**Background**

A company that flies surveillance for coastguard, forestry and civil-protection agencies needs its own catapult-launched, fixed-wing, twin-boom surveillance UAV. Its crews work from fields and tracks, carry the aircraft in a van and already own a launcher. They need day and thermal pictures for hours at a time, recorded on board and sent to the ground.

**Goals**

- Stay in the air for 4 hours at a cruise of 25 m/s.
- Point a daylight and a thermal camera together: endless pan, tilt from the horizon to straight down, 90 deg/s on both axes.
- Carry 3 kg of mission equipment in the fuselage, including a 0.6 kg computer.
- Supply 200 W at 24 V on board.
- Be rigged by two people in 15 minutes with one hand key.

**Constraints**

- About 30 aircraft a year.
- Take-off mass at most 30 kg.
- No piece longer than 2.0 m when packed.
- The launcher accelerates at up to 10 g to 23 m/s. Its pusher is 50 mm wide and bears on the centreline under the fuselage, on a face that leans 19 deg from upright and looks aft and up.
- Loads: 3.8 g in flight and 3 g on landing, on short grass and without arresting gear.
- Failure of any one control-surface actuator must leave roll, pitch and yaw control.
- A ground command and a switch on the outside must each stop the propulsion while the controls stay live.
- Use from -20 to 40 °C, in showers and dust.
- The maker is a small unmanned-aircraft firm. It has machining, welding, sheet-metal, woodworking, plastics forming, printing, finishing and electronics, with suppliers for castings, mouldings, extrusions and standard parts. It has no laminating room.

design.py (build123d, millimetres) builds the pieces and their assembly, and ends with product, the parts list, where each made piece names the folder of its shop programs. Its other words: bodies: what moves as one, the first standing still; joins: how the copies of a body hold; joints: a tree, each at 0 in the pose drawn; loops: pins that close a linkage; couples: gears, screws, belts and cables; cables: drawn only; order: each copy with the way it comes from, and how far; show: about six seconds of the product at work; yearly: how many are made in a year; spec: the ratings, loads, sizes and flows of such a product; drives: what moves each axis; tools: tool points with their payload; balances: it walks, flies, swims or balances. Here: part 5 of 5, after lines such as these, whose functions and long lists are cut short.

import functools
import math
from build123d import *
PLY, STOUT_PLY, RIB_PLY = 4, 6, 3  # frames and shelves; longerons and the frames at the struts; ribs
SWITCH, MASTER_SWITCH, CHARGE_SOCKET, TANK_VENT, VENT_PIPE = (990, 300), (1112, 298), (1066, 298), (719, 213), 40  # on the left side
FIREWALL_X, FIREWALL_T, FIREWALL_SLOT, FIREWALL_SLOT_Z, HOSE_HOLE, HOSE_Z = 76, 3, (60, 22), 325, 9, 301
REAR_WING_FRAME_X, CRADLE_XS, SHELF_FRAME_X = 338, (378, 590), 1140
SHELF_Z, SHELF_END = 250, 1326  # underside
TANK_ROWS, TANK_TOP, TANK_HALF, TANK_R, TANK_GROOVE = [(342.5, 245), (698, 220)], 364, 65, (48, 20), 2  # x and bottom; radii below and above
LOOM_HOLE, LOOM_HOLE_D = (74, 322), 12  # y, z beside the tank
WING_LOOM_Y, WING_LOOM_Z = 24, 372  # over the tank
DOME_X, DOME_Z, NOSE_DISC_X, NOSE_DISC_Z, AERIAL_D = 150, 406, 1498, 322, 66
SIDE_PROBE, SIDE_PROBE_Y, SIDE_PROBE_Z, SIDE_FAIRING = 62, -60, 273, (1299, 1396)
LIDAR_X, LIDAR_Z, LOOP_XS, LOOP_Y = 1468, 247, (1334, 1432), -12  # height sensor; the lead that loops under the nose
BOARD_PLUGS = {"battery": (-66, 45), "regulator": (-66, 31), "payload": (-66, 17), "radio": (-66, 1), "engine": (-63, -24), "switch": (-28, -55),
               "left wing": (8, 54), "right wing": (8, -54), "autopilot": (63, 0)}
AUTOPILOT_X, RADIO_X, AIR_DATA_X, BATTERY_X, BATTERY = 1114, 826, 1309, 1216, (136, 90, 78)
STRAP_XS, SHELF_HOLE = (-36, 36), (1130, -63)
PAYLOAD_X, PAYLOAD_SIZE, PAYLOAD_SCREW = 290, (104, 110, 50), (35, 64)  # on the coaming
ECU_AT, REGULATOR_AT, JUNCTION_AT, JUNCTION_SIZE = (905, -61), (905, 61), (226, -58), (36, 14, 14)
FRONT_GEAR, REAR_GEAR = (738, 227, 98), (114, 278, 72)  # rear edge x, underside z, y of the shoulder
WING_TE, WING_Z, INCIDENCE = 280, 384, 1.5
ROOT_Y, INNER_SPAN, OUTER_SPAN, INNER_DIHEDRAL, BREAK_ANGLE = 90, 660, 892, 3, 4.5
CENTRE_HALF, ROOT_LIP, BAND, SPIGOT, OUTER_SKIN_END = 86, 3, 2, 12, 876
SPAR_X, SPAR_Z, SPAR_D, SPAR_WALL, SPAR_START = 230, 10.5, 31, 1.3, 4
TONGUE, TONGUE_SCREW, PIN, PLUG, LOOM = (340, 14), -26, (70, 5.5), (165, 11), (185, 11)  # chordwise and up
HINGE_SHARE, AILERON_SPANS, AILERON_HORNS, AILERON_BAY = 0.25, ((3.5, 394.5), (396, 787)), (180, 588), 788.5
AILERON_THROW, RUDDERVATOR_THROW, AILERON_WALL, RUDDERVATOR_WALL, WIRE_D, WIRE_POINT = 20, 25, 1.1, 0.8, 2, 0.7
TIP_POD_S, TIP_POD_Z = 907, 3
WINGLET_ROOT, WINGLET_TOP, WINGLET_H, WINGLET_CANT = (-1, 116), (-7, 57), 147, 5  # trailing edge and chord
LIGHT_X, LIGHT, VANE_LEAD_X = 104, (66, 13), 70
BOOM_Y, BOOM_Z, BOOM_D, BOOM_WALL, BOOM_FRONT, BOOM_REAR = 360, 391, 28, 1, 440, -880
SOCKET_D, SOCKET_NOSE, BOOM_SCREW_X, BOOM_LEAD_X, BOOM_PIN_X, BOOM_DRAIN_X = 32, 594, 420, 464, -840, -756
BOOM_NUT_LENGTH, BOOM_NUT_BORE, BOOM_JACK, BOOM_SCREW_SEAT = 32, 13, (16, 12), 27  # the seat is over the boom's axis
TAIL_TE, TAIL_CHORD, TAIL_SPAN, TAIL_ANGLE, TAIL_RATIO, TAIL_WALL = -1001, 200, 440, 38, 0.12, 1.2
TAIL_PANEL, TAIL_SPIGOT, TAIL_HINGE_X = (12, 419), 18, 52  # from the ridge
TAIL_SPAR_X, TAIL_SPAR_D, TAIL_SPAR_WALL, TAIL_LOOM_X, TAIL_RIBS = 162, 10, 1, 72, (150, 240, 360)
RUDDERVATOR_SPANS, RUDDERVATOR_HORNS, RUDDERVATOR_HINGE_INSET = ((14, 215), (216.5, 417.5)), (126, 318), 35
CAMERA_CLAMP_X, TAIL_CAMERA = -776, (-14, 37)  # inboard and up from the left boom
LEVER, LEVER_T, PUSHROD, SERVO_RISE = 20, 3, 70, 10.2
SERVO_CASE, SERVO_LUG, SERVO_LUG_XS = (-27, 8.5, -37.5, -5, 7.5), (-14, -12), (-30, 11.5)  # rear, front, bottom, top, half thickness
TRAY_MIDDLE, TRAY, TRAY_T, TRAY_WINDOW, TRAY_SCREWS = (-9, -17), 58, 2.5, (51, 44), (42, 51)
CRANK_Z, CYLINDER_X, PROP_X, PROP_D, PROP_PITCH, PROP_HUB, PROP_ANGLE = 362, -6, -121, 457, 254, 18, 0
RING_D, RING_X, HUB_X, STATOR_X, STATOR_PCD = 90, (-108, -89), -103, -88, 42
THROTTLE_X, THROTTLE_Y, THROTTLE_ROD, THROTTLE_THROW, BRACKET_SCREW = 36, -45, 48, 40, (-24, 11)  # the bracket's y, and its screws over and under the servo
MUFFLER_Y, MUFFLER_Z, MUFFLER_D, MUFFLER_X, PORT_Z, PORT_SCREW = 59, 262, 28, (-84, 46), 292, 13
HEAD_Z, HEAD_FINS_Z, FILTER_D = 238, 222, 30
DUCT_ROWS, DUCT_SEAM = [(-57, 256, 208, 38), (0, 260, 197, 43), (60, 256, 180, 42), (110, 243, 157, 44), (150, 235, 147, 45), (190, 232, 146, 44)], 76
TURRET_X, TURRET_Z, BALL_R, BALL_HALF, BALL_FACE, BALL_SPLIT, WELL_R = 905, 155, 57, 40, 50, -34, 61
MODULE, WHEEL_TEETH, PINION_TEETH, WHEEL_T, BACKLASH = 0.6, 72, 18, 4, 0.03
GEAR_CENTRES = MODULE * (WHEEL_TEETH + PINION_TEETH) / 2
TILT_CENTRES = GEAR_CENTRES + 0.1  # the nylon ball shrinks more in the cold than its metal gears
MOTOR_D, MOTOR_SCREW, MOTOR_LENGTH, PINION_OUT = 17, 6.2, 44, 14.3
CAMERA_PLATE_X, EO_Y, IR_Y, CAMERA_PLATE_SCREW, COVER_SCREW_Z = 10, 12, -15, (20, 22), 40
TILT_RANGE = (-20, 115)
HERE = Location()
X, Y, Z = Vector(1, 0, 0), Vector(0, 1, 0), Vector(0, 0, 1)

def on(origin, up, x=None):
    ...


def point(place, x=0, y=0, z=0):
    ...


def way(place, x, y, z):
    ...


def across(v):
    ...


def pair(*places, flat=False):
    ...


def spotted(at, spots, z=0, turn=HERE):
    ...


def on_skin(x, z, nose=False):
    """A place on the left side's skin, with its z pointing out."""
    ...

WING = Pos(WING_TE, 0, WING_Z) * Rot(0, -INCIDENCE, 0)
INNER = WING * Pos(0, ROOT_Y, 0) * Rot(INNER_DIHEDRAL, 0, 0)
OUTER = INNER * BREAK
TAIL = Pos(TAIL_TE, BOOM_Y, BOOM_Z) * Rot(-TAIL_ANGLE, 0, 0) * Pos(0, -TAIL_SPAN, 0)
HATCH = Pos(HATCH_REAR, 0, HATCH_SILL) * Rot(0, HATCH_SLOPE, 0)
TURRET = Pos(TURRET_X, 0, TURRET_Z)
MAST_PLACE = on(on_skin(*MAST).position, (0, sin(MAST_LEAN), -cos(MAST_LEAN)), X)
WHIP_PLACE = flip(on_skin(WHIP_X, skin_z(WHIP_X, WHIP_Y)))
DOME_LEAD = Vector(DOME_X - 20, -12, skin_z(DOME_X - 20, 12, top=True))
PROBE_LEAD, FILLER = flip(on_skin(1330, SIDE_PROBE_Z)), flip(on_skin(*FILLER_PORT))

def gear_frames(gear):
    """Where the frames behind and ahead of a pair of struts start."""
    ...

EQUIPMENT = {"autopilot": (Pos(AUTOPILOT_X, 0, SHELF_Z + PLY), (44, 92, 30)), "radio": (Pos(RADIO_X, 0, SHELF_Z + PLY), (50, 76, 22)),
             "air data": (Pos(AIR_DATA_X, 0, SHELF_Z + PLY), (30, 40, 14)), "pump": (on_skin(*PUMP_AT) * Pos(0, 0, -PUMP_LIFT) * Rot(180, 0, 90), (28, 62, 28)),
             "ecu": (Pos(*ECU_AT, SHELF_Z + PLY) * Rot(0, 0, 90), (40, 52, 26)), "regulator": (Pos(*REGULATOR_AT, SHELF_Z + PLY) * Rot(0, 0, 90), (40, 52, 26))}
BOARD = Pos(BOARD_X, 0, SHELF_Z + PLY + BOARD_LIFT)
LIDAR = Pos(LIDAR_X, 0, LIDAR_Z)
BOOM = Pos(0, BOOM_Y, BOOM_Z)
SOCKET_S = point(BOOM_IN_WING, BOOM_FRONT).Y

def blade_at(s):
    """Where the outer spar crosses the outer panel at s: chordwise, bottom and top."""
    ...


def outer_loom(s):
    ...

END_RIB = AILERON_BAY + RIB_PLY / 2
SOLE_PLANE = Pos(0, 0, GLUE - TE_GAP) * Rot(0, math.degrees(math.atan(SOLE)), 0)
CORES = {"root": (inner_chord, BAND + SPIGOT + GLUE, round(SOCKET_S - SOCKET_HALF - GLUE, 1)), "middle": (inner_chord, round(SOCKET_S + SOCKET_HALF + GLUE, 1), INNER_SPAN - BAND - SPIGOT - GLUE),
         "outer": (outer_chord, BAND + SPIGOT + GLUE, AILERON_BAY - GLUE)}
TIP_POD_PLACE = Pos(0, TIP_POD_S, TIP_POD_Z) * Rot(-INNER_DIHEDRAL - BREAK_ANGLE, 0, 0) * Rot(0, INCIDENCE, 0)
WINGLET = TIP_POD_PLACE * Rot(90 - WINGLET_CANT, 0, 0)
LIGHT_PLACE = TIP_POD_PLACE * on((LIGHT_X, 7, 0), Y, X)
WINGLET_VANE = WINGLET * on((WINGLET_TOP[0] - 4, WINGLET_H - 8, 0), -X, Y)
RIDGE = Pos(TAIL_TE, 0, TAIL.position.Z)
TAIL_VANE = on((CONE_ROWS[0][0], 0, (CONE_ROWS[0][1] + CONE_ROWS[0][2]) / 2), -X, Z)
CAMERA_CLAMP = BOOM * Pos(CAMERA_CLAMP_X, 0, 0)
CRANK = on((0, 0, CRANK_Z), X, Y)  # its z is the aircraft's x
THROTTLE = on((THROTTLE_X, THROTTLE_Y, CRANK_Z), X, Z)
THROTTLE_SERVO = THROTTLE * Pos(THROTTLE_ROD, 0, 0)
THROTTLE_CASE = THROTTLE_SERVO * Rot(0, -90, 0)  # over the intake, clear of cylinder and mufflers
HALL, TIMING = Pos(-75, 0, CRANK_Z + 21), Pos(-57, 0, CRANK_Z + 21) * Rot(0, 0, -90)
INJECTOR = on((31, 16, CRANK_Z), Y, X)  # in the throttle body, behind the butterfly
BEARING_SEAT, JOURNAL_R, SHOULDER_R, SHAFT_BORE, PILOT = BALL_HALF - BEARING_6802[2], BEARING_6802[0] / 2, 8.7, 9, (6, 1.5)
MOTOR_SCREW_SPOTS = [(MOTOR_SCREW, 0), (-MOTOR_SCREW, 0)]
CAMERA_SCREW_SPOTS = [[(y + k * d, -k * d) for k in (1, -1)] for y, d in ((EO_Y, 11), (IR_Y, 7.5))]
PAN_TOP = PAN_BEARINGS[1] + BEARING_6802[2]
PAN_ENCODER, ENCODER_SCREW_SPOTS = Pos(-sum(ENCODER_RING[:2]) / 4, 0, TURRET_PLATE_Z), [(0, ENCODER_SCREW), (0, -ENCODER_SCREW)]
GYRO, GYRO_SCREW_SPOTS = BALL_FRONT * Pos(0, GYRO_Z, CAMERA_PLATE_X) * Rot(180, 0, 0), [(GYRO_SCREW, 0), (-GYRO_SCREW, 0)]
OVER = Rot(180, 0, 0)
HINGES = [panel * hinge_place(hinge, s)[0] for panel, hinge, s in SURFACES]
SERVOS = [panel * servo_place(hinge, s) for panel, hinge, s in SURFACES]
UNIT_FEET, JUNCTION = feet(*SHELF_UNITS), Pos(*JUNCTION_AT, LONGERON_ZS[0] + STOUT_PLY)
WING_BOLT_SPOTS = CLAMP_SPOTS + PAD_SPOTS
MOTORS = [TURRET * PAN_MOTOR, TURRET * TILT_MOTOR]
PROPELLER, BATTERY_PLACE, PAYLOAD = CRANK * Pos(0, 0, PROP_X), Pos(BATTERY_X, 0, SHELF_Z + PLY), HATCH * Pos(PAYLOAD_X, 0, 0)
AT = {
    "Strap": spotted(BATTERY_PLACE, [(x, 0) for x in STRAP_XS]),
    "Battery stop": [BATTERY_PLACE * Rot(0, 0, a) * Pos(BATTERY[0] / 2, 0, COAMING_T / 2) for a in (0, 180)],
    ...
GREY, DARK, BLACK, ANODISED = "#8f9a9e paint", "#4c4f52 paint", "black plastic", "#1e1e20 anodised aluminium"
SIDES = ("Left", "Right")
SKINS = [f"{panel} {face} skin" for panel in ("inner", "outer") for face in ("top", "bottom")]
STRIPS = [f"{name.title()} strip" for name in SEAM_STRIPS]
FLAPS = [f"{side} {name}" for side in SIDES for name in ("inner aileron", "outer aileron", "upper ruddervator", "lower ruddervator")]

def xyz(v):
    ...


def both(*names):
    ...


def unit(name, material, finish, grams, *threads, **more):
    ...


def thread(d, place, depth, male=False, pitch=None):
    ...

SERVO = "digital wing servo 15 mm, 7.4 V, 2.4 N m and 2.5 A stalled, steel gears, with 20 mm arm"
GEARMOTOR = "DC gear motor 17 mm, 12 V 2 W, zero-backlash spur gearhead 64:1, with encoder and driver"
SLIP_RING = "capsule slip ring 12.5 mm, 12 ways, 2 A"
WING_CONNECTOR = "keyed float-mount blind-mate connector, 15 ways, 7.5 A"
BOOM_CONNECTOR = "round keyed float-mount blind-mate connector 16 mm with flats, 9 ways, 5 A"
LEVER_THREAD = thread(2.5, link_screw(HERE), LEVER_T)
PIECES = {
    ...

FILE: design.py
    "Wind vane": unit("flow sensor with vane, 5 V", "ABS", "#44474a plastic", 5),
    "Red light": unit("LED navigation light, red, 7.4 V 1 W", "PC", "#e02820 plastic", 9),
    "Green light": unit("LED navigation light, green, 7.4 V 1 W", "PC", "#28e070 plastic", 9),
    "Tail camera": unit("miniature camera 20 mm, 5 V 1 W", "aluminium", ANODISED, 16, thread(3, on((0, 10, -3), Y), 8)),
    "Wing socket": unit(WING_CONNECTOR + ", socket", "PBT-GF30", BLACK, 9),
    "Wing plug": unit(WING_CONNECTOR + ", plug", "PBT-GF30", BLACK, 9),
    "Boom jack": unit(BOOM_CONNECTOR + ", socket", "PBT-GF30", BLACK, 4),
    "Boom plug": unit(BOOM_CONNECTOR + ", plug", "PBT-GF30", BLACK, 4),
    "Servo": unit(SERVO, "aluminium", ANODISED, 42),
    "Servo arm": unit(SERVO, "aluminium", "aluminium", 3, LEVER_THREAD),
    "Servo fuse": unit("electronic fuse 7.4 V, 3 A", "PBT-GF30", BLACK, 1),
    "Pushrod": unit(f"M3 pushrod with two ball links, {PUSHROD} mm", "steel", "stainless steel", 6),
    "Throttle rod": unit(f"M3 pushrod with two ball links, {THROTTLE_ROD} mm", "steel", "stainless steel", 5),
    **{name: unit("shoulder screw 3 x 4, M2.5", "steel", "stainless steel", 0.6, thread(2.5, HERE, 3, male=True)) for name in ("Horn screw", "Arm screw")},
    "Gearmotor": unit(GEARMOTOR, "steel", "steel", 38, *(thread(2, p, 5) for p in spotted(HERE, MOTOR_SCREW_SPOTS))),
    "Gearmotor shaft": unit(GEARMOTOR, "steel", "steel", 1.1),
    "Gimbal controller": unit("gimbal controller with three-axis gyro, 12 V 1 W", "aluminium", ANODISED, 6),
    "Pan encoder": unit("read head of an absolute ring encoder, 17 bits, 12 V", "aluminium", ANODISED, 2.5, *(thread(2, p, 4.5) for p in spotted(HERE, ENCODER_SCREW_SPOTS))),
    "Encoder ring": unit("magnetic encoder ring 72 x 84 x 2", "steel", "blackened steel", 16),
    "Tilt encoder": unit("absolute magnetic encoder 28 mm, 14 bits, 5 V", "PBT-GF30", BLACK, 3),
    "Encoder magnet": unit("diametric magnet 9 x 3", "steel", "chrome", 1.4),
    "Tilt buffer": unit("rubber sleeve 6 x 9 x 6", "rubber EPDM", "black rubber", 0.25),
    "Cable bush": unit("nylon cable bush 9 x 7.5", "PA6", "white plastic", 0.3),
    "Circlip": unit("circlip DIN 471 15 x 1", "spring steel", "blackened steel", 0.7, flexible=True),
    "Slip ring stator": unit(SLIP_RING, "PC", BLACK, 8),
    "Slip ring rotor": unit(SLIP_RING, "PC", BLACK, 3),
    **{name: unit(what, "aluminium", ANODISED, grams, *(thread(2, p, 5) for p in spotted(HERE, spots, CAMERA_PLATE_X + 2, OVER)))
       for name, what, grams, spots in (("Daylight camera", "zoom camera module 12 V 3 W", 55, CAMERA_SCREW_SPOTS[0]), ("Thermal camera", "thermal camera core 12 V 1 W", 30, CAMERA_SCREW_SPOTS[1]))},
    "Daylight window": unit("glass window 26 x 1.5", "glass", "clear", 2),
    "Thermal window": unit("germanium window 18 x 1.5", "glass", "#30283c plastic", 2),
}


def copies(name, *numbers):
    """The copies of a piece, or those with these numbers."""
    return [f"{name}-{n}" for n in numbers or range(1, len(AT.get(name, [HERE])) + 1)]


def half(name, k):
    """The left (0) or right (1) side's copies of a piece."""
    count = len(AT[name]) // 2
    return copies(name)[k * count:(k + 1) * count]


def first(*names):
    return [f"{name}-1" for name in names]


def joined(how, these, those):
    return [[a, b, how] for a in these for b in those]


def matched(how, these, those):
    return [[a, b, how] for a, b in zip(these, those)]


def put(names, direction=None, travel=40, **more):
    names = [names] if isinstance(names, str) else names
    return {"put": names, **({"from": xyz(Vector(direction).normalized()), "travel": travel} if direction else {}), **more}


def place_of(copy):
    name, number = copy.rsplit("-", 1)
    return AT[name][int(number) - 1]


def driven(names, travel=30, sense=1):
    """Each goes in along its own axis; those that lie alike share a step."""
    ways = {}
    for copy in copies(names) if isinstance(names, str) else names:
        ways.setdefault(tuple(xyz(way(place_of(copy), 0, 0, sense))), []).append(copy)
    return [put(alike, direction, travel) for direction, alike in ways.items()]


def aside(name, steps, direction=None, travel=40, **more):
    return [{"group": name, "steps": steps}, put(f"@{name}", direction, travel, **more)]


def sided(k, place, x, y, z):
    """A direction of a left-hand place, for the left (0) or right (1) side."""
    return across(way(place, x, y, z)) if k else way(place, x, y, z)


# ---- Bodies, joints and drives
LINKED = [name.lower() for name in FLAPS] + ["throttle"]
PIVOTS, SERVO_PIVOTS = [*pair(*HINGES), THROTTLE], [*pair(*SERVOS), THROTTLE_SERVO]
THROWS = 2 * ([AILERON_THROW] * 2 + [RUDDERVATOR_THROW] * 2) + [THROTTLE_THROW]
RODS = copies("Pushrod") + first("Throttle rod")
BODIES = {
    "airframe": first("Left pod half"),
    "propeller": first("Crankshaft", "Generator hub", "Generator rotor", "Propeller", "Propeller washer", "Propeller nut"),
    "yoke": first("Pan shaft", "Circlip", "Slip ring rotor", "Crown", "Trunnion", "Cable bush", "Tilt wheel", "Encoder ring", "Encoder magnet")
    + [c for name in ("Inner ring", "Crown screw", "Crown insert", "Cheek", "Yoke screw", "Cheek screw") for c in copies(name)],
    "ball": first("Ball", "Ball cover", "Camera plate", "Daylight camera", "Thermal camera", "Daylight window", "Thermal window", "Gimbal controller", "Tilt encoder", "Tilt buffer") + copies("Outer ring", 3, 4)
    + copies("Gearmotor", 2) + copies("Gyro screw") + copies("Motor screw", 3, 4) + copies("Ball cover screw") + copies("Camera plate screw") + copies("Camera screw"),
    **{f"{axis} pinion": [f"{name}-{n}" for name in ("Gearmotor shaft", "Pinion", "Pinion screw")] for n, axis in enumerate(("pan", "tilt"), 1)},
    **{name.lower(): [f"{name}-1", f"Horn-{n}", f"Horn screw-{n}"] for n, name in enumerate(FLAPS, 1)},
    "throttle": ["Throttle lever-1", "Horn screw-9"],
    **{f"{name} servo": [f"Servo arm-{n}", f"Arm screw-{n}"] for n, name in enumerate(LINKED, 1)},
    **{f"{name} rod": [link] for name, link in zip(LINKED, RODS)},
}


def hinge_joint(name, on_body, moves, at, axis, span=None):
    return {"name": name, "type": "hinge", "on": on_body, "moves": moves, "at": xyz(at), "axis": xyz(axis), **({"range": list(span)} if span else {})}


JOINTS = [hinge_joint("propeller", "airframe", "propeller", PROPELLER.position, -X),
          hinge_joint("pan", "airframe", "yoke", TURRET.position, Z),
          hinge_joint("tilt", "yoke", "ball", TURRET.position, Y, TILT_RANGE),
          hinge_joint("pan pinion", "airframe", "pan pinion", MOTORS[0].position, Z),
          hinge_joint("tilt pinion", "ball", "tilt pinion", MOTORS[1].position, Y)]
LOOPS, DRIVES = [], [{"joint": "propeller", "by": first("Engine", "Crankshaft"), "rated": 2.5, "peak": 3, "speed": 7500 * 6},
                     *({"joint": axis, "by": [f"Gearmotor-{n}", f"Gearmotor shaft-{n}"], "rated": 0.3, "peak": 0.6, "speed": 90} for n, axis in enumerate(("pan", "tilt"), 1))]
for n, (name, pivot, servo, throw) in enumerate(zip(LINKED, PIVOTS, SERVO_PIVOTS, THROWS), 1):
    along = way(pivot, 0, 1, 0)
    JOINTS += [hinge_joint(name, "airframe", name, pivot.position, along, (-throw, throw)),
               hinge_joint(f"{name} servo", "airframe", f"{name} servo", servo.position, along),
               hinge_joint(f"{name} rod", name, f"{name} rod", AT["Horn screw"][n - 1].position, along)]
    LOOPS.append({"between": [f"{name} rod", f"{name} servo"], "at": xyz(AT["Arm screw"][n - 1].position), "axis": xyz(along)})
    DRIVES.append({"joint": name, "by": [f"Servo-{n}", f"Servo arm-{n}"], "rated": 1, "peak": 2.4, "speed": 300})

# ---- What is bonded, pressed and clamped
# Under "press": inserts are knurled and set with heat, tee nuts have prongs, and the bearings sit size on size between shoulders with retaining compound
POD = first(*both("pod half"))
FRAMES = first("Engine bay frame", "Rear wing frame", "Rear tank cradle", "Front tank cradle", "Front wing frame", "Main frame")
JOINS = [
    *joined("glue", FRAMES + first("Firewall", "Strut frame", "Shelf frame", "Shelf", "Coaming", "Nose frame", "Dome", "Turret collar", *STRIPS), POD),
    *joined("glue", copies("Lower longeron") + copies("Upper longeron"), FRAMES), *matched("glue", copies("Lower longeron") + copies("Upper longeron"), 2 * POD),
    *joined("glue", copies("Upper longeron"), first("Strut frame")), *joined("glue", copies("Lower longeron"), first("Rear gear plate")),
    *matched("glue", first(*both("belly rail", "mast socket")), 2 * POD), *matched("glue", copies("Mast probe"), first(*both("mast socket"))), [*POD, "glue"],
    *joined("glue", first("Rear bay rail", "Front bay rail", "Vent pipe"), POD[:1]),
    *joined("glue", first("Probe fairing"), POD[1:]), ["Engine connector-1", "Lower longeron-2", "glue"],
    *joined("glue", first("Rear tank saddle", "Front tank saddle"), first("Belly hatch")),
    *joined("glue", first("Rear gear plate"), first("Strut frame", "Engine bay frame")),
    *joined("glue", first("Front gear plate"), first("Front wing frame", "Main frame", "Packer")),
    *joined("glue", first("Shelf"), first("Main frame", "Shelf frame", "Packer") + copies("Battery stop")),
    *joined("glue", first("Centre section"), first("Rear wing frame", "Rear tank cradle", "Front tank cradle", "Joiner") + copies("Wing socket")),
    *joined("glue", first("Joiner"), copies("Joiner clamp")),
    *matched("glue", first("Crown", "Tilt wheel", "Ball"), first("Encoder ring", "Encoder magnet", "Tilt encoder")),
    *joined("glue", first("Coaming"), copies("Hatch lip")),
    *joined("glue", first("Top hatch"), first("Rear hatch post", "Front hatch post")),
    *joined("glue", first("Nose cap"), ["Satellite aerial-2", "Height sensor-1"]),
    *matched("glue", first("Dome", "Probe fairing", "Cooling shroud", "Generator hub", "Slip ring cap", "Pan shaft", "Tail ridge", "Left wing tip"),
             first("Satellite aerial", "Side probe", "Cooling inlet", "Generator rotor", "Slip ring stator", "Slip ring rotor") + copies("Wind vane", 2, 1)),
    *joined("glue", first("Ball"), first("Daylight window", "Thermal window", "Tilt buffer") + copies("Outer ring", 3, 4)),
    *matched("glue", copies("Horn"), first(*FLAPS)),
    *matched("glue", copies("Left servo tray") + copies("Right servo tray"), copies("Servo fuse")),
    *joined("press", first("Coaming"), copies("Tee nut")),
    *joined("press", first("Shelf"), copies("Shelf nut")),
    *[[f"Upper longeron-{1 + (y < 0)}", nut, "press"] for nut, (_, y) in zip(copies("Longeron nut"), WING_BOLT_SPOTS)],
    *matched("press", 2 * first("Rear bay rail", "Front bay rail"), copies("Bay insert")),
    *joined("press", first("Bay cover"), copies("Pump insert")),

    *joined("press", first("Throttle bracket"), copies("Bracket insert")),
    *joined("press", first("Nose frame"), copies("Nose insert") + copies("Trim insert")),
    *joined("press", first("Crown"), copies("Crown insert")),
    *joined("press", first("Engine"), first("Air filter", "Plug cap")),
    *joined("press", first("Pan housing"), copies("Outer ring", 1, 2)),
    *matched("press", first("Pan shaft", "Pan shaft", "Trunnion", "Tilt wheel"), copies("Inner ring")),
    *joined("tie", copies("Strap"), first("Battery", "Shelf")),  # closed by hook and loop
    ["Trunnion-1", "Cable bush-1", "glue"],
    *matched("snap", first("Firewall", "Firewall", "Belly hatch", "Turret plate"), first("Grommet", "Hose grommet", "Filler boot", "Encoder grommet")),
    ["Camera clamp-1", "Boom-1", "clamp"],
]
for k, side in enumerate(SIDES):
    root, socket, knee, blade, tip, fin, panel, sill = first(*(f"{side} {name}" for name in ("root rib", "boom socket", "break rib", "outer spar", "wing tip", "fin", "tail panel", "belly rail")))
    skins, cores, rib = first(*(f"{side} {name}" for name in SKINS)), first(*(f"{side} {kind} core" for kind in CORES)), half("End rib", k)
    JOINS += [*joined("glue", [root, socket, knee, *cores[:2]], half("Inner spar", k) + skins[:2]),
              *joined("glue", [knee, cores[2], *rib], [blade, *skins[2:]]),
              *joined("glue", half("Rear spar", k), cores[2:] + skins[2:] + half("Aileron hinge", k)),
              *joined("glue", [tip], first(("Red light", "Green light")[k])),
              *joined("glue", [root], half("Incidence pin", k) + half("Wing plug", k)),
              *joined("glue", skins[3:], half("Servo frame", k)), [*skins[:2], "glue"], [*skins[2:], "glue"],
              *joined("glue", [panel], [fin, "Tail ridge-1", *half("Tail spar", k)]),
              *joined("glue", [fin], half("Boom", k) + half("Boom pin", k)),
              *joined("glue", half("Boom nut", k), half("Boom", k)), [socket, *half("Boom jack", k), "glue"],
              [root, *half("Wing insert", k), "press"], *joined("press", [sill], half("Belly insert", k)), *joined("press", half("Skid", k), half("Skid plug", k)),
              *joined("crimp", half("Skid", k), half("Skid nut", k))]


# ---- Order of assembly. Looms and hoses are laid in before each shell is closed
def linkage_steps(n):
    """Pushrod n and its two screws."""
    return [put(RODS[n - 1], way(AT["Horn screw"][n - 1], 0, 0, 1), 12), *driven([f"Horn screw-{n}", f"Arm screw-{n}"], 12)]


def servo_steps(n):
    """Servo n goes on its tray, and with that into the underside."""
    up, tray = way(SERVO_PIVOTS[n - 1], 0, 0, 1), (copies("Left servo tray") + copies("Right servo tray"))[n - 1]
    return [*aside(f"servo {n}", [put(tray), put(f"Servo fuse-{n}", up), put([f"Servo-{n}", f"Servo arm-{n}"], up), *driven(copies("Servo screw", 2 * n - 1, 2 * n), 12)], -up, 30),
            *driven(copies("Tray screw")[4 * n - 4:4 * n], 12), *linkage_steps(n)]


def flap_steps(n):
    pivot = PIVOTS[n - 1]
    return aside(LINKED[n - 1], [put(first(FLAPS[n - 1])), put(f"Horn-{n}", way(pivot, 0, 0, -1), 20)], path=[xyz(way(pivot, -8, 0, 0)), [-60, 0, 0]])


def wing_steps(k):
    side, out, up = SIDES[k], sided(k, INNER, 0, 1, 0), sided(k, INNER, 0, 0, 1)
    span, rise, hinge_line = sided(k, OUTER, 0, 1, 0), sided(k, OUTER, 0, 0, 1), sided(k, HINGES[0], 0, 1, 0)
    (x0, *ends0), (x1, *ends1) = blade_at(100), blade_at(800)
    blade, aft = sided(k, OUTER, x1 - x0, 700, (sum(ends1) - sum(ends0)) / 2), sided(k, HINGES[0], -1, 0, 0)
    root = [put(f"{side} root rib-1"), *driven(half("Wing insert", k)), put(half("Incidence pin", k) + half("Wing plug", k), -out)]
    return [put(half("Inner spar", k)), *aside(f"{side} root", root, -out),
            *aside(f"{side} socket", [put(f"{side} boom socket-1"), put(half("Boom jack", k), -X, 190)], out, 420),
            put(f"{side} break rib-1", out, 90), put(f"{side} outer spar-1", out, 110), put(half("End rib", k), blade, 110),
            *(put(f"{side} {kind} core-1", sided(k, panel * SOLE_PLANE, 0, 0, -1), 70) for kind, panel in zip(CORES, (INNER, INNER, OUTER))),
            put(half("Rear spar", k), aft), put(half("Aileron hinge", k), aft),
            put(f"{side} inner bottom skin-1", -up, 60), put(f"{side} outer bottom skin-1", -rise, 60), put(half("Servo frame", k), rise),
            put(f"{side} inner top skin-1", up, 60), put(f"{side} outer top skin-1", rise, 60),
            *flap_steps(4 * k + 1), *flap_steps(4 * k + 2), put(half("Aileron wire", k), hinge_line, 920),
            put(f"{side} wing tip-1", span), *driven(half("Tip screw", k), 12), put(first(("Red light", "Green light")[k]), sided(k, OUTER * LIGHT_PLACE, 0, 0, 1)),
            *servo_steps(4 * k + 1), *servo_steps(4 * k + 2)]


def tail_steps(k):
    side, out = SIDES[k], sided(k, TAIL, 0, 1, 0)
    panel = [put(f"{side} tail panel-1"), put(half("Tail spar", k), out, 430), *flap_steps(4 * k + 3), *flap_steps(4 * k + 4), put(half("Tail wire", k), out, 430),
             *servo_steps(4 * k + 3), *servo_steps(4 * k + 4)]
    nut = [put(half("Boom nut", k)), put(half("Boom plug", k), X, 20), *driven(half("Plug screw", k), 10)]
    boom = [put(half("Boom", k)), *aside(f"{side} boom nut", nut, X)]
    return [*aside(f"{side} tail", panel, out), put(f"{side} fin-1", out), *driven(half("Wire screw", k), 15), *aside(f"{side} boom", boom, X, 100), *driven(half("Boom pin", k), 40)]


def skid_steps(k):
    return aside(f"{SIDES[k]} skid", [put(half("Skid", k)), *driven(half("Skid nut", k)), *driven(half("Skid plug", k)), put(half("Skid saddle", k), Z)], -Z, 10)


def upper_longeron_steps(k):
    nuts = [nut for nut, (_, y) in zip(copies("Longeron nut"), WING_BOLT_SPOTS) if (y < 0) == k]
    return aside(f"{SIDES[k]} longeron", [put(half("Upper longeron", k)), *driven(nuts, 15, -1)], Y * (-1) ** k, 60)


def rings(n):
    return [f"Outer ring-{n}", f"Inner ring-{n}"]


def motor_steps(n, **way_in):
    return [put([f"Gearmotor-{n}", f"Gearmotor shaft-{n}"], **way_in), *driven(copies("Motor screw", 2 * n - 1, 2 * n), 10), *driven([f"Pinion-{n}"], 15), *driven([f"Pinion screw-{n}"], 6)]


# Each tilt bearing is pressed onto its bare journal by the inner ring, flush with the end, and is bonded into the ball as its cheek goes on
BALL_STEPS = [
    put("Ball-1"), put(first("Daylight window", "Thermal window"), X, 10),
    *motor_steps(2, path=[[0, 17, 0], [0, 0, 20], [-70, 0, 0]]), put("Tilt encoder-1", path=[[0, 10, 0], [-70, 0, 0]]),
    *aside("cameras", [put("Camera plate-1"), put(first("Daylight camera", "Thermal camera"), X), *driven("Camera screw", 10), put("Gimbal controller-1", -X), *driven("Gyro screw", 10)], -X, 90), *driven("Camera plate screw", 10),
    put("Ball cover-1", -X), *driven("Ball cover screw", 15), put("Tilt buffer-1", Y, 10),
    *aside("left cheek", [put("Trunnion-1"), put(rings(3), -Y, 10), put("Cable bush-1", -Y, 20), put("Cheek-1", Y, 20), *driven(half("Cheek screw", 0), 10)], Y, 20),
    *aside("right cheek", [put("Tilt wheel-1"), put(rings(4), Y, 10), put("Encoder magnet-1", Y, 10), put("Cheek-2", -Y, 20), *driven(half("Cheek screw", 1), 10)], -Y, 20)]
# The pan shaft is pressed into the lower bearing against a tube that stands on the inner ring, in the open housing. The upper bearing follows under a sleeve that
# bears on both its rings, with the shaft standing on its wheel
TURRET_STEPS = [
    put("Pan housing-1"), put(rings(1), Z, 25), put("Turret plate-1", -Z, 10), *driven("Housing screw", 12),
    put("Pan shaft-1", -Z, 45), put("Bearing spacer-1", Z, 20), put(rings(2), Z, 10), put("Circlip-1", Z, 10),
    put("Encoder grommet-1", Z, 10), put("Pan encoder-1", -Z), *driven("Encoder screw", 12), put(copies("Damper"), Z), *driven("Lower damper screw", 12), *motor_steps(1, direction=Z, travel=20),
    put(first("Slip ring rotor", "Slip ring stator"), Z, 15), put("Slip ring cap-1", Z, 30), *driven("Cap screw", 12),
    *aside("crown", [put("Crown-1"), *driven("Crown insert", 15), put("Encoder ring-1", Z)], -Z, 10), *driven("Crown screw", 12),
    *aside("ball", BALL_STEPS, -Z, 40), *driven("Yoke screw", 15)]
FRAME_STEPS = [
    put("Rear gear plate-1"), put("Strut frame-1", -X), *driven("Ring screw"), put(copies("Firewall spacer"), -X),
    *aside("firewall", [put("Firewall-1"), put(first("Grommet", "Hose grommet"), X, 15), put(copies("Isolator"), -X)], -X), *driven("Firewall screw", 50),
    put("Engine bay frame-1", X), put("Lower longeron-1", Y, 60), put("Rear wing frame-1", -Y, 60),
    *aside("front bay", [put("Main frame-1"), put("Front gear plate-1", -X), put("Front wing frame-1", -X), put("Packer-1", Z, 170), put("Shelf-1", X, 70), put(copies("Tongue washer"), Z),
                         *driven("Tongue screw"), put("Shelf frame-1", -Z), put(copies("Battery stop"), Z), *driven("Shelf nut", 12, -1)], -Y, 60),
    put("Lower longeron-2", -Y, 60), *driven("Longeron screw"), put("Engine connector-1", Z), put(first("Front tank cradle", "Rear tank cradle"), Z),
    *upper_longeron_steps(0), *upper_longeron_steps(1)]
ORDER = [
    put(POD[0]), put(first("Left belly rail", "Rear bay rail", "Front bay rail", *STRIPS), -Y, 100), *driven(half("Belly insert", 0) + copies("Bay insert"), 15),
    put("Left mast socket-1", way(MAST_PLACE, 0, 0, -1)), put("Vent pipe-1", way(on_skin(*TANK_VENT), 0, 0, 1), 20),
    *(put(f"{name}-1", way(on_skin(*spot), 0, 0, -1), 25) for name, spot in (("Kill switch", SWITCH), ("Master switch", MASTER_SWITCH), ("Charge socket", CHARGE_SOCKET))),
    put("Switch nut-1", way(on_skin(*SWITCH), 0, 0, 1), 20), *driven("Panel nut", 25),
    *aside("frames", FRAME_STEPS, -Y, 200),
    *aside("centre", [put("Centre section-1"), *(put(half("Wing socket", k), sided(k, INNER, 0, 1, 0)) for k in (0, 1)), put("Joiner-1", way(WING, 0, 0, -1), 60),
                      put(copies("Joiner clamp"), -Z)], -Y, 520), put(copies("Centre washer"), Z), *driven("Centre screw", 70),
    *aside("coaming", [put("Coaming-1"), *driven("Tee nut", 15, -1), put(copies("Hatch lip"), way(HATCH, 0, 0, 1))], -Y, 110),
    *aside("nose frame", [put("Nose frame-1"), *driven("Nose insert", 15), *driven("Trim insert", 15)], -Y, 60),
    *aside("right half", [put(POD[1]), put("Right belly rail-1", Y, 100), *driven(half("Belly insert", 1), 15), put("Right mast socket-1", sided(1, MAST_PLACE, 0, 0, -1)),
                          put("Whip aerial-1", way(WHIP_PLACE, 0, 0, 1), 15), put("Aerial nut-1", way(WHIP_PLACE, 0, 0, -1), 10)], -Y, 450),
    put("Turret collar-1", -Z), put("Dome-1", Z), put("Satellite aerial-1", Z), *driven("Mast probe"),
    *aside("pump", [put("Bay cover-1"), *driven("Pump insert", 15), put("Fuel pump-1", way(EQUIPMENT["pump"][0], 0, 0, 1)), *driven("Pump screw")], Y, 60), *driven("Bay screw", 15),
    *aside("belly", [put("Belly hatch-1"), put(first("Rear tank saddle", "Front tank saddle"), Z, 70), put("Fuel tank-1", Z, 70), put("Filler boot-1", way(FILLER, 0, 0, 1), 15)],
           path=[[0, 0, -142], [0, -220, 0]]), *driven("Belly screw", 15),
    put(first(*both("front strut", "rear strut")), -Z, 60), *driven("Strut screw"),
    *aside("keel", [put("Keel rail-1"), put(copies("Keel block"), -Y), *driven(half("Keel screw", 0)[:4]), put(copies("Keel spacer") + first("Launch plate"), -Y),
                    *driven(half("Keel screw", 0)[4:]), put("Keel rail-2", -Y), *driven(half("Keel screw", 1))], -Z, 60),
    *driven("Keel block screw"), *skid_steps(0), *skid_steps(1), *driven("Foot screw"),
    *aside("turret", TURRET_STEPS, -Z, 100), put(copies("Damper washer"), Z), *driven("Upper damper screw"),
    put("Radio-1", path=[[0, 0, 35], [70, 0, 0], [0, 0, 140]]), put("Autopilot-1", path=[[0, 0, 15], [-140, 0, 0], [0, 0, 160]]), put("Air data unit-1", path=[[0, 0, 15], [-100, 0, 0], [0, 0, 120]]),
    *(put(f"{name}-1", path=[[0, 0, 35], [0, y, 0], [0, 0, 140]]) for name, y in (("Engine controller", 20), ("Regulator", -20))), *driven("Unit screw"),
    put(copies("Board spacer"), Z), put("Power board-1", path=[[0, 0, 24], [-56, 0, 0], [0, 0, 150]]), *driven("Board screw"),
    *aside("engine mount", [put("Engine plate-1"), put(copies("Engine standoff"), -X), *driven("Standoff screw"), put("Baffle-1", -X), *driven("Baffle screw"),
                            *aside("bracket", [put("Throttle bracket-1"), *driven("Bracket insert", 15)], -X), *driven("Bracket screw"), put("Duct hanger-1", X), *driven("Hanger screw")], -X),
    *driven("Isolator screw"), put(["Servo-9", "Servo arm-9"], -Y), *driven(copies("Servo screw", 17, 18), 12),
    *aside("engine", [put(first("Engine", "Crankshaft", "Throttle lever")), put(first("Speed sensor", "Timing sensor"), Z)], -X, 80), *driven("Engine screw"), put("Fuel union-1", Y),
    put("Air filter-1", path=[[7.5, 0, 0], [0, 0, 60]]),
    *linkage_steps(9), put("Generator stator-1", -X, 80), *driven("Stator screw"),
    *aside("flywheel", [put("Generator hub-1"), put("Generator rotor-1", X)], -X, 80), put("Propeller-1", -X, 60), put("Propeller washer-1", -X), put("Propeller nut-1", -X),
    *aside("duct", [put("Cooling shroud-1"), put("Cooling inlet-1", (3, 0, -1))], -Z, 60), *driven("Shroud screw", 100), put("Plug cap-1", -Z),
    *(step for k in (0, 1) for step in aside(f"{SIDES[k]} exhaust", [put(f"{SIDES[k]} muffler-1"), put(f"{SIDES[k]} muffler shield-1", -Z, 70)], Y * (-1) ** k)), *driven("Muffler screw"),
    *(step for k in (0, 1) for step in aside(f"{SIDES[k]} wing", wing_steps(k), sided(k, INNER, 0, 1, 0), 330)), *driven("Wing washer"), *driven("Wing screw"), *driven(copies("Wind vane", 1)),
    *aside("tail", [put("Tail ridge-1"), *driven(copies("Wind vane", 2)), *tail_steps(0), *tail_steps(1), put("Camera clamp-1", X, 1280), *driven("Camera clamp screw"), *driven("Camera clamp nut"),
                    put("Tail camera-1", -Y), *driven("Tail camera screw")], -X, 220), *driven("Boom screw"),
    put("Probe fairing-1", -Y), put("Side probe-1", X, 50), *(put(plate, X) for plate in copies("Trim plate")), *driven("Trim screw"),
    *aside("nose", [put("Nose cap-1"), put("Satellite aerial-2", Z), put("Height sensor-1", -Z)], X), *driven("Nose screw", 15),
    put("Battery-1", Z, 100), put(copies("Strap"), in_place="wound"), put("Mission computer-1", way(HATCH, 0, 0, 1)), *driven("Payload screw"),
    *aside("hatch", [put("Top hatch-1"), put(first("Rear hatch post", "Front hatch post"), way(HATCH, 0, 0, -1), 90)], way(HATCH, 0, 0, 1)), *driven("Hatch screw", 90),
]


# ---- Cables and hoses
# 24 V bus: the generator (200 W) through the regulator, and the battery through the master switch, each over a 15 A fuse of its own. The charge socket lies on the
#   battery's side of the switch, and the autopilot reads the bus's voltage. Every branch has its own fuse, so that none can take the bus down:
# 24 V, 5 A fuse: mission computer (1.7 A). Its fused 12 V port feeds the pan motor and encoder, and through the slip ring the gimbal controller, tilt motor and encoder and
#   both cameras (0.9 A in all); its 5 V port feeds the two vanes and the tail camera (0.3 A).
# 24 V, 3 A fuse: radio (0.7 A).
# 7.4 V, four converters of 5 A (6 A peak), each behind a 4 A fuse: left and right ailerons with their light, left and right ruddervators. Each feeds two servos (1 A at rated
#   torque, 2.5 A stalled, each). A servo has its driver and position sensor inside, and takes its pulses from the autopilot through the board and the same lead.
#   The lead's supply core runs through the electronic fuse on the servo's tray. It passes 3 A at most, so a shorted servo can't take down the other on its converter.
# 12 V, 5 A, 5 A fuse: through the ignition relay, only the engine controller (0.7 A), which drives pump (0.5 A), injector, coil and throttle servo (1.7 A stalled) and reads
#   both crank sensors.
# 5 V, 5 A, 2 A fuse: autopilot (1 A), and from it air data unit, height sensor and aerials (0.3 A in all).
# Video: both cameras' video pairs run through the slip ring (12 ways: 12 V and ground twice, two serial pairs, two video pairs) to the mission computer, which records
#   them and sends them to the radio by Ethernet. The gimbal controller holds the line of sight by its gyro and the encoders on both axes, and commands both motors' drivers.
#   Serial lines join the computer to the gimbal controller and the autopilot, and the autopilot to radio and engine controller.
# Wing plugs, 15 ways: two rails, two grounds, four servo pulses; on the left also 5 V, ground, two vanes and a video pair, which go on to the mission computer.
# Boom plugs, 9 ways: rail, ground, two servo pulses; on the left also 5 V, ground, vane and video pair.
# Stop: the kill switch and the autopilot's watchdog lie in series in the relay's coil. Either cuts ignition and fuel; the servos stay live for the glide. There are no brakes.
# Each lead ends in a keyed plug, with slack to draw its unit out; no two on the board fit each other's place but the two supplies', which may change places. Only the plugs of
#   board, wings, booms and engine are drawn, and a loom's cores run as one cable
LEAD, POWER, HOSE, CLEAR = "black rubber", "#b02820 plastic", "#d8b83c plastic", "#dfe6ea plastic"


def cable(d, finish, *spots, bodies=()):
    """Through spots on the airframe, or on bodies, one for each spot."""
    spots = [Vector(p) for p in spots]
    runs = [(b - a).normalized() for a, b in zip(spots, spots[1:])]
    ways = [(a + b).normalized() for a, b in zip(runs[:1] + runs, runs + runs[-1:])]
    return {"d": d, "finish": finish, "through": [[body, xyz(p), xyz(w)] for body, p, w in zip(bodies or ["airframe"] * len(spots), spots, ways)]}


def run(place, *spots):
    return [point(place, *p) for p in spots]


def from_board(name, *lean):
    """Up out of one of the board's plugs, and over toward lean."""
    x, y = BOARD_PLUGS[name]
    return run(BOARD, (x, y, 1.6), (x, y, 16), (x + lean[0], y + lean[1], lean[2]))


def beside_tank(side, y=0, z=0):
    """Aft through the frames' loom holes."""
    return [(x + PLY / 2, side * LOOM_HOLE[0] + y, LOOM_HOLE[1] + z) for x in (*gear_frames(FRONT_GEAR)[::-1], *CRADLE_XS[::-1], REAR_WING_FRAME_X)]


def over_tank(y, z, end):
    """From the main frame's window aft to the wing socket, end along the chord from its middle."""
    rear, main = gear_frames(FRONT_GEAR)
    return [(main + 20, WING_LOOM_Y + y, 326 + z), (main, WING_LOOM_Y + y, 338 + z), (765, WING_LOOM_Y + y, 360 + z), *((x, WING_LOOM_Y + y, WING_LOOM_Z + z) for x in (rear + 3, CRADLE_XS[1], 510)),
            *run(WING, (190 + end, WING_LOOM_Y - 2 + y, -6), (PLUG[0] + 3 + end, 38, 8)), *run(INNER, (PLUG[0] + end, -34, PLUG[1] - 1), (PLUG[0] + end, -20, PLUG[1]))]


def from_computer(y, z, *spots):
    """Aft out of the mission computer's connector face."""
    return run(PAYLOAD, (-PAYLOAD_SIZE[0] / 2, y, z), (-PAYLOAD_SIZE[0] / 2 - 22, y, z)) + list(spots)


def from_junction(y, z, slot_y, slot_z):
    """From the engine's connector aft through frames and firewall."""
    return run(JUNCTION, (-JUNCTION_SIZE[0] / 2, y, 7 + z), (-JUNCTION_SIZE[0] / 2 - 12, y + 8, 10 + z)) + [(BAY_X, y - 28, 322 + z), (RING_FRAME_X, slot_y, slot_z), (SLOT_X, slot_y, slot_z)]


def inner_way(x, z, end=INNER_SPAN):
    """From the wing plug out through the cores' channels and the boom socket."""
    stations = [s for s in (SOCKET_S - 40, SOCKET_S, SOCKET_S + 40, INNER_SPAN - 60, INNER_SPAN - 20) if s <= end]
    return run(INNER, (PLUG[0] + x, 14, PLUG[1] + z), (PLUG[0] + x + 2, 30, PLUG[1] + z), *((LOOM[0] + x - 2 * (s < SOCKET_S), s, LOOM[1] + z + 2) for s in stations))


def outer_way(x, z, end):
    stations = [s for s in (70, 100, 300, AILERON_HORNS[1] - 100, AILERON_HORNS[1] - 70, END_RIB) if s < end]
    return inner_way(x, z) + run(OUTER, (LOOM[0] + 13 + x, 0, LOOM[1] + z), (SPAR_X - 20 + x, 22, LOOM[1] + z), *(outer_loom(s) + Vector(x, 0, z) for s in stations))


def boom_way(y, z):
    """From the boom's plug aft to the drain hole."""
    return run(BOOM, (BOOM_FRONT - 12, z, y), (BOOM_FRONT - BOOM_NUT_LENGTH - 10, z, y), (WING_TE, z, y - 5), (BOOM_DRAIN_X + 40, z, y - 5))


def tail_way(y, z, end):
    stations = [s for s in (TAIL_PANEL[1] - 2, *TAIL_RIBS[::-1]) if s > end]
    return boom_way(y, z) + run(BOOM, (BOOM_PIN_X, z, y - 6), (BOOM_REAR - 20, z, y - 3)) + run(TAIL, (TAIL_LOOM_X + 5 + y, TAIL_SPAN - 6, z / 2), *((TAIL_LOOM_X + y, s, z) for s in stations))


def into_servo(servo, side):
    """Round to the end of its case, from ahead (1) or behind (-1)."""
    bottom = SERVO_CASE[2]
    return run(servo, (TRAY_MIDDLE[0] + side * 24, bottom - 22, 2), (TRAY_MIDDLE[0] + side * 4, bottom - 12, 2), (TRAY_MIDDLE[0], bottom, 2))


SLOT_X, RING_FRAME_X, BAY_X = FIREWALL_X + FIREWALL_T / 2, gear_frames(REAR_GEAR)[0] + FIREWALL_T / 2, gear_frames(REAR_GEAR)[1] + STOUT_PLY / 2
UNIT_Z, ECU_BACK, PUMP = SHELF_Z + PLY + 16, ECU_AT[0] - 26, EQUIPMENT["pump"][0]
WING_LEADS = [
    (3, outer_way(1.8, 1, AILERON_HORNS[0]) + run(SERVOS[0], (TRAY_MIDDLE[0] + 56, SERVO_CASE[2] - 25, 3), (TRAY_MIDDLE[0] + 28, SERVO_CASE[2] - 13, 2)) + into_servo(SERVOS[0], 1)[1:]),
    (3, outer_way(-1.8, 1, AILERON_HORNS[1]) + run(SERVOS[1], (TRAY_MIDDLE[0] + 26, SERVO_CASE[2] - 14, 2)) + into_servo(SERVOS[1], 1)[1:]),
    (2, outer_way(0, -1.6, OUTER_SPAN) + run(OUTER, (LIGHT_X, OUTER_SKIN_END - SPIGOT, TIP_POD_Z)) + run(OUTER * LIGHT_PLACE, (0, 0, -14), (0, 0, 0))),
    (4, inner_way(-2, -4.5, SOCKET_S - 40) + run(BOOM, (BOOM_LEAD_X, -22, 30), (BOOM_LEAD_X + 1, -5, 21), (BOOM_LEAD_X - 1, 0, 7), (BOOM_FRONT + BOOM_JACK[1], 0, 0))),
    (2.5, tail_way(1.6, -1.4, RUDDERVATOR_HORNS[1]) + run(TAIL, (TAIL_LOOM_X + 1.6, RUDDERVATOR_HORNS[1] - 40, 0)) + into_servo(SERVOS[3], -1)),
    (2.5, tail_way(-1.6, -1.4, RUDDERVATOR_HORNS[0]) + run(TAIL, (TAIL_LOOM_X - 1.6, RUDDERVATOR_HORNS[0] - 40, 0)) + into_servo(SERVOS[2], -1)),
    (6, from_board("left wing", -20, -8, 42) + [(TURRET_X + 30, WING_LOOM_Y + 2, 312), (860, WING_LOOM_Y + 2, 318)] + over_tank(2, 0, -2)),
]
TURRET_LEAD = run(TURRET, (0, 0, PAN_TOP - 2), (0, 0, 68), (0, 2, 62), (0, 9, 59.7), (0, 30, 59.5), (0, 46, 58.5), (0, 52.8, 51), (0, 53, 30), (0, 53.2, 9), (0, 52, 2.5), (0, 46, 0), (0, 36, 0))
CABLES = [
    *(cable(d, LEAD, *spots) for d, spots in WING_LEADS), *(cable(d, LEAD, *(across(Vector(p)) for p in spots)) for d, spots in WING_LEADS),
    cable(1.5, LEAD, *outer_way(0, 2, OUTER_SPAN), *run(OUTER * TIP_POD_PLACE, (VANE_LEAD_X + 8, -32, -3), (VANE_LEAD_X, -10, 0), (VANE_LEAD_X, -7, 14)),
          *run(OUTER * WINGLET, (VANE_LEAD_X - 8, 40, 5.2), (42, WINGLET_H - 40, 4.4)), *run(OUTER * WINGLET_VANE, (-9, -7.5, -35), (0, -6.5, -24), (0, 0, -11))),
    cable(1.5, LEAD, *tail_way(0, 1.4, 0), *run(TAIL, (TAIL_LOOM_X + 4, 30, 0)), *run(RIDGE, (TAIL_LOOM_X + 6, 8, -5), (55, 0, -12)), (TAIL_TE - 10, 0, 622), *run(TAIL_VANE, (0, 0, -30), (0, 0, -11))),
    cable(2, LEAD, *boom_way(0, 3.4), *run(BOOM, (BOOM_DRAIN_X + 6, 0, -6), (BOOM_DRAIN_X, 0, -14), (BOOM_DRAIN_X, -9, -22), (BOOM_DRAIN_X - 4, -24, -4)),
          *run(CAMERA_CLAMP * Pos(0, *TAIL_CAMERA), (4, -6, -20), (0, -4, -10))),
    cable(3, LEAD, *from_computer(19, 12, (980, 19, 326), (860, WING_LOOM_Y - 5, 318), *over_tank(-5, 0, 3))),
    # supply
    cable(5, POWER, *run(CRANK, (31, 0, STATOR_X), (33, 0, -70), (38, 0, -30)), (0, 54, 360), (30, 57, 352), (54, 52, 338), (66, 36, 331), (SLOT_X, 22, 327), (RING_FRAME_X, 20, 327), (BAY_X, 20, 320),
          (250, 24, 310), (300, 52, 311), (322, 70, 320), *beside_tank(1)[::-1], (830, 72, 306), (856, 71, UNIT_Z + 6), (ECU_BACK, 71, UNIT_Z)),
    cable(5, POWER, *from_board("regulator", -8, 10, 34), (ECU_AT[0] + 16, 52, 298), (ECU_AT[0] + 10, 54, SHELF_Z + PLY + 21)),
    cable(5, POWER, *from_board("battery", 14, 10, 36), (1060, 56, 310), *run(on_skin(*MASTER_SWITCH), (-12, 0, -34), (-4, 0, -22))),
    cable(5, POWER, *run(on_skin(*MASTER_SWITCH), (4, 0, -22), (8, 0, -38)), (BATTERY_X - BATTERY[0] / 2, 30, 300)),
    cable(4, POWER, *run(on_skin(*CHARGE_SOCKET), (0, 0, -18), (4, 0, -36)), (1100, 24, 300), (BATTERY_X - BATTERY[0] / 2, 18, 300)),
    cable(4, POWER, *from_computer(42, 24, (985, 36, 334), *from_board("payload", 6, 4, 40)[::-1])),
    cable(5, LEAD, *from_board("autopilot", 12, 0, 36), (AUTOPILOT_X - 6, 0, 298), (AUTOPILOT_X, 0, SHELF_Z + PLY + 30)),
    cable(4, LEAD, *from_board("radio", -14, -8, 36), (TURRET_X, -16, 298), (RADIO_X + 45, -16, 272), (RADIO_X + 25, -16, 264)),
    cable(3, LEAD, *from_board("switch", 0, 16, 34), (SWITCH[0], 30, 297), *run(on_skin(*SWITCH), (0, 0, -34), (0, 0, -18))),
    # data
    cable(4, LEAD, *from_computer(-36, 12, (980, -36, 326), (TURRET_X, -32, 304), (RADIO_X + 45, -30, 272), (RADIO_X + 25, -30, 264))),
    cable(3, LEAD, *from_computer(-46, 12, (1008, -40, 322), (1030, -28, 306), (AUTOPILOT_X - 12, -18, 298), (AUTOPILOT_X, -16, SHELF_Z + PLY + 30))),
    # engine
    cable(5, LEAD, *from_board("engine", -10, -14, 36), (ECU_AT[0] + 16, -54, 300), (ECU_AT[0] + 10, -56, SHELF_Z + PLY + 26)),
    cable(7, LEAD, (ECU_BACK, -71, UNIT_Z), (856, -70, UNIT_Z + 6), (830, -70, 306), *beside_tank(-1, 0, -1.8), (300, -68, 314), *run(JUNCTION, (JUNCTION_SIZE[0] / 2 + 20, -3, 8), (JUNCTION_SIZE[0] / 2, 0, 7))),
    cable(3, POWER, *run(JUNCTION, (12, 0, JUNCTION_SIZE[2]), (16, 4, 34)), (270, -20, 350), (256, 10, 340), point(PUMP, 0, 0, 27)),
    cable(4, LEAD, *from_junction(4, -3, 9, 320), (65, 26, 320), (60, 48, 304), (58, 52, 240), (42, 54, 200), (CYLINDER_X + 18, 42, HEAD_Z - 52), (CYLINDER_X + 14, 22, HEAD_Z - 52.5)),
    cable(2, LEAD, *from_junction(4, 3, 11, 330), (67, 26, 336), (60, 44, 342), (48, 46, 360), *run(INJECTOR, (12, 0, 14), (5, 0, 13))),
    cable(3, LEAD, *from_junction(0, 3, -10, 330), (67, -26, 337), (62, -46, 346), (62, -46, 420), (50, -30, 436), (32, 4, 428), *run(THROTTLE_CASE, (TRAY_MIDDLE[0], SERVO_CASE[2] - 12, -4), (TRAY_MIDDLE[0], SERVO_CASE[2], 0))),
    cable(2, LEAD, *from_junction(-4, 3, -18, 327), (66, -32, 330), (58, -50, 336), (30, -60, 350), (0, -56, 380), (-24, -28, 392), *run(TIMING, (16, 2, 9), (5, 0, 9))),
    cable(3, LEAD, *from_junction(-3, -3, -21, 322), (65, -34, 323), (54, -54, 330), (26, -65, 348), (-4, -60, 384), (-40, -30, 402), (-62, -2, 412), *run(HALL, (0, 20, 22), (0, 17, 14), (0, 9, 13))),
    # fuel
    cable(4, HOSE, (TANK_ROWS[1][0], 40, TANK_TOP - 12), (TANK_VENT[0] - 4, 42, TANK_TOP - 28), (TANK_VENT[0], 42, 280), *run(on_skin(*TANK_VENT), (0, 0, -28), (0, 0, -12))),
    cable(5, HOSE, (TANK_ROWS[0][0], -20, 272), (318, -22, 276), (300, -20, 310), (318, 10, 332), *run(PUMP, (0, 52, 22), (0, 31, 14.5))),
    cable(5, HOSE, *run(PUMP, (0, -31, 14.5), (0, -48, 20)), (200, 16, 336), (BAY_X, 4, 312), (RING_FRAME_X, 0, HOSE_Z + 2), (SLOT_X + 8, 0, HOSE_Z), (SLOT_X + 2, 0, HOSE_Z), (SLOT_X - 4, 0.5, HOSE_Z), (66, 8, 306), (64, 20, 312), (60, 44, 318),
          (44, 48, 328), *run(INJECTOR, (2, 22, 27), (0, 9, 25))),
    # turret
    cable(3, LEAD, *from_computer(30, 12, (985, 32, 326), (TURRET_X + 10, GEAR_CENTRES + 6, 302), point(MOTORS[0], 0, 0, -MOTOR_LENGTH))),
    cable(2, LEAD, *run(TURRET * PAN_ENCODER, (4, 0, -6), (9.5, 0, -4.5), (11, 0, 0), (11, 0, 10), (12, 0, 50)), *from_computer(8, 12, (980, 8, 326), (TURRET_X, 8, 306))[::-1]),
    cable(5, LEAD, *from_computer(-4, 12, (980, -4, 326), (TURRET_X + 10, -2, 308), point(TURRET, 0, 0, PAN_TOP + 26))),
    cable(3, LEAD, *TURRET_LEAD, *run(TURRET, (-4, 28, 0), (-16, 18, 0), (-8, EO_Y, 0), (CAMERA_PLATE_X + 2, EO_Y, 0)), bodies=["yoke"] * len(TURRET_LEAD) + ["ball"] * 4),

    cable(3, LEAD, *run(TURRET, (CAMERA_PLATE_X + 2, EO_Y - 3, 0), (0, EO_Y - 3, 0), (-8, -2, 0), (0, IR_Y, 0), (CAMERA_PLATE_X + 2, IR_Y, 0)), bodies=["ball"] * 5),
    cable(2, LEAD, *run(TURRET, (CAMERA_PLATE_X + 2, EO_Y, 3), (-2, EO_Y, 5), (-10, 8, 13)), *run(TURRET * GYRO, (5, 0, 18), (5, 0, 12)), bodies=["ball"] * 5),
    cable(3, LEAD, *run(TURRET * GYRO, (0, 0, 12), (0, 0, 22)), *run(TURRET, (-22, 8, 6), (-14, 22, -16), (0, 19, -TILT_CENTRES)), point(MOTORS[1], 0, 0, -MOTOR_LENGTH), bodies=["ball"] * 6),
    cable(2, LEAD, *run(TURRET * GYRO, (-5, 0, 12), (-5, 0, 18)), *run(TURRET, (-10, -18, 10), (-6, -24, 2), (-4, 5 - BEARING_SEAT, 0)), bodies=["ball"] * 5),
    # aerials and air data
    cable(2.5, LEAD, (DOME_LEAD.X, DOME_LEAD.Y, DOME_Z), DOME_LEAD, DOME_LEAD + Vector(4, -2, -18), (BAY_X, -22, 346), (272, -58, 338), *beside_tank(-1, 0, 3.6)[::-1], (TURRET_X, -72, 318), (1060, -62, 298),
          (AUTOPILOT_X - 10, -36, 294), (AUTOPILOT_X, -32, SHELF_Z + PLY + 30)),
    cable(2.5, LEAD, (NOSE_DISC_X, 0, NOSE_DISC_Z), (NOSE_DISC_X - 2, 0, NOSE_DISC_Z - 14), (1470, 0, 292), (1420, 0, 288), (1388, 0, 288), (1340, 8, 286), (1296, 50, 280), (BATTERY_X, 54, 278), (1150, 54, 276),
          (AUTOPILOT_X + 8, 54, 272), (AUTOPILOT_X, 46, 270)),
    cable(2.5, LEAD, *run(LIDAR, (0, 0, 20), (-2, 0, 29), (-18, -6, 30)), (LOOP_XS[1] + 2, LOOP_Y, 256), (LOOP_XS[1], LOOP_Y, 234), (LOOP_XS[1] - 14, LOOP_Y, 222), (LOOP_XS[0] + 14, LOOP_Y, 210),
          (LOOP_XS[0], LOOP_Y, 222), (LOOP_XS[0] - 6, LOOP_Y, 234), (SHELF_FRAME_X + 10, -20, 230), (SHELF_FRAME_X - 4, -28, 230), (SHELF_HOLE[0], SHELF_HOLE[1] + 8, 240), (*SHELF_HOLE, 253),
          (AUTOPILOT_X + 12, -58, 268), (AUTOPILOT_X + 8, -46, 272)),
    cable(3, LEAD, *run(WHIP_PLACE, (0, 0, -8), (2, 2, -18)), (RADIO_X, -56, 240), (RADIO_X, -60, 254), (RADIO_X + 6, -52, 267), (RADIO_X + 10, -38, 266)),
    cable(3, LEAD, (AIR_DATA_X - 6, -12, SHELF_Z + PLY + 14), (AIR_DATA_X - 8, -22, 280), (1292, -48, 280), (BATTERY_X, -54, 278), (1160, -54, 278), (AUTOPILOT_X + 22, -40, 276)),
    *(cable(3, CLEAR, *run(mast, (0, 0, -9), (4, 0, -17)), (1230, 22 * k, 236), (1310, 8 * k, 240), (SHELF_END + 8, 8 * k, 246), (SHELF_END + 11, 8 * k, 258), (AIR_DATA_X + 15, 8 * k, 262))
      for k, mast in zip((1, -1), AT["Mast probe"])),
    cable(3, CLEAR, (SIDE_FAIRING[1] - 40, SIDE_PROBE_Y, SIDE_PROBE_Z), (1342, SIDE_PROBE_Y + 1, SIDE_PROBE_Z), PROBE_LEAD.position, (1322, -38, SIDE_PROBE_Z + 3), (AIR_DATA_X + 9, -20, 278),
          (AIR_DATA_X + 8, -12, SHELF_Z + PLY + 14)),
]


def surfaces(roll=0, pitch=0, yaw=0):
    """The eight surfaces' angles, each as a share of its throw."""
    shares = [roll, roll, pitch + yaw, pitch + yaw, -roll, -roll, pitch - yaw, pitch - yaw]
    return {name: share * throw for name, share, throw in zip(LINKED, shares, THROWS)}


product = {
    "name": "Twin-boom surveillance UAV (fixed-wing aircraft)",
    "yearly": 30,
    "pieces": PIECES,
    "bodies": BODIES,
    "joins": JOINS,
    "joints": JOINTS,
    "loops": LOOPS,
    "couples": [{"follows": "pan pinion", "drive": "pan", "ratio": -WHEEL_TEETH / PINION_TEETH, "between": ["Pinion-1", "Pan shaft-1"]},
                {"follows": "tilt pinion", "drive": "tilt", "ratio": WHEEL_TEETH / PINION_TEETH, "between": ["Pinion-2", "Tilt wheel-1"]}],
    "drives": DRIVES,
    "tools": [{"on": "Coaming-1", "at": xyz(PAYLOAD.position), "payload_kg": 3}],  # the coaming's rating; the mission computer takes 0.6 of it
    "balances": True,  # it flies: 26 kg fuelled, centre of mass at x 486 (dry) to 492 (full) with the neutral point at 465, sized for 3.8 g in the air, 10 g on the launcher and 3 g on the skids
    "cables": CABLES,
    "order": ORDER,
    "show": [{"move": {"propeller": 360, "throttle": -THROTTLE_THROW, **surfaces(roll=1), "tilt": 35}, "seconds": 1},
             {"move": {"propeller": 1080, "throttle": 0, **surfaces(roll=-1, yaw=1), "pan": -90, "tilt": 60}, "seconds": 1.2, "steady": True},
             {"move": {"propeller": 2160, "throttle": THROTTLE_THROW, **surfaces(pitch=-1), "pan": -180, "tilt": 110}, "seconds": 1.2, "steady": True},
             {"move": {"propeller": 3240, **surfaces(pitch=1), "pan": -270, "tilt": 45}, "seconds": 1.2, "steady": True},
             {"move": {"propeller": 4320, "throttle": 0, **surfaces(), "pan": -360, "tilt": 0}, "seconds": 1.2, "steady": True}],
    "spec": {"grams": 20000,
             "volts": 24, "watts": 200,
             "flows": [{"of": "air", "in": [DUCT_ROWS[-1][0] - 5, 0, 190], "out": [CYLINDER_X + 48, 0, HEAD_Z], "bore": 25},  # through the duct, to the foot of the baffle
                       {"of": "air", "in": [CYLINDER_X + 48, 0, HEAD_Z], "out": [CYLINDER_X - 31, 0, PORT_Z - 3], "bore": 3}]},  # and out between the fins
}
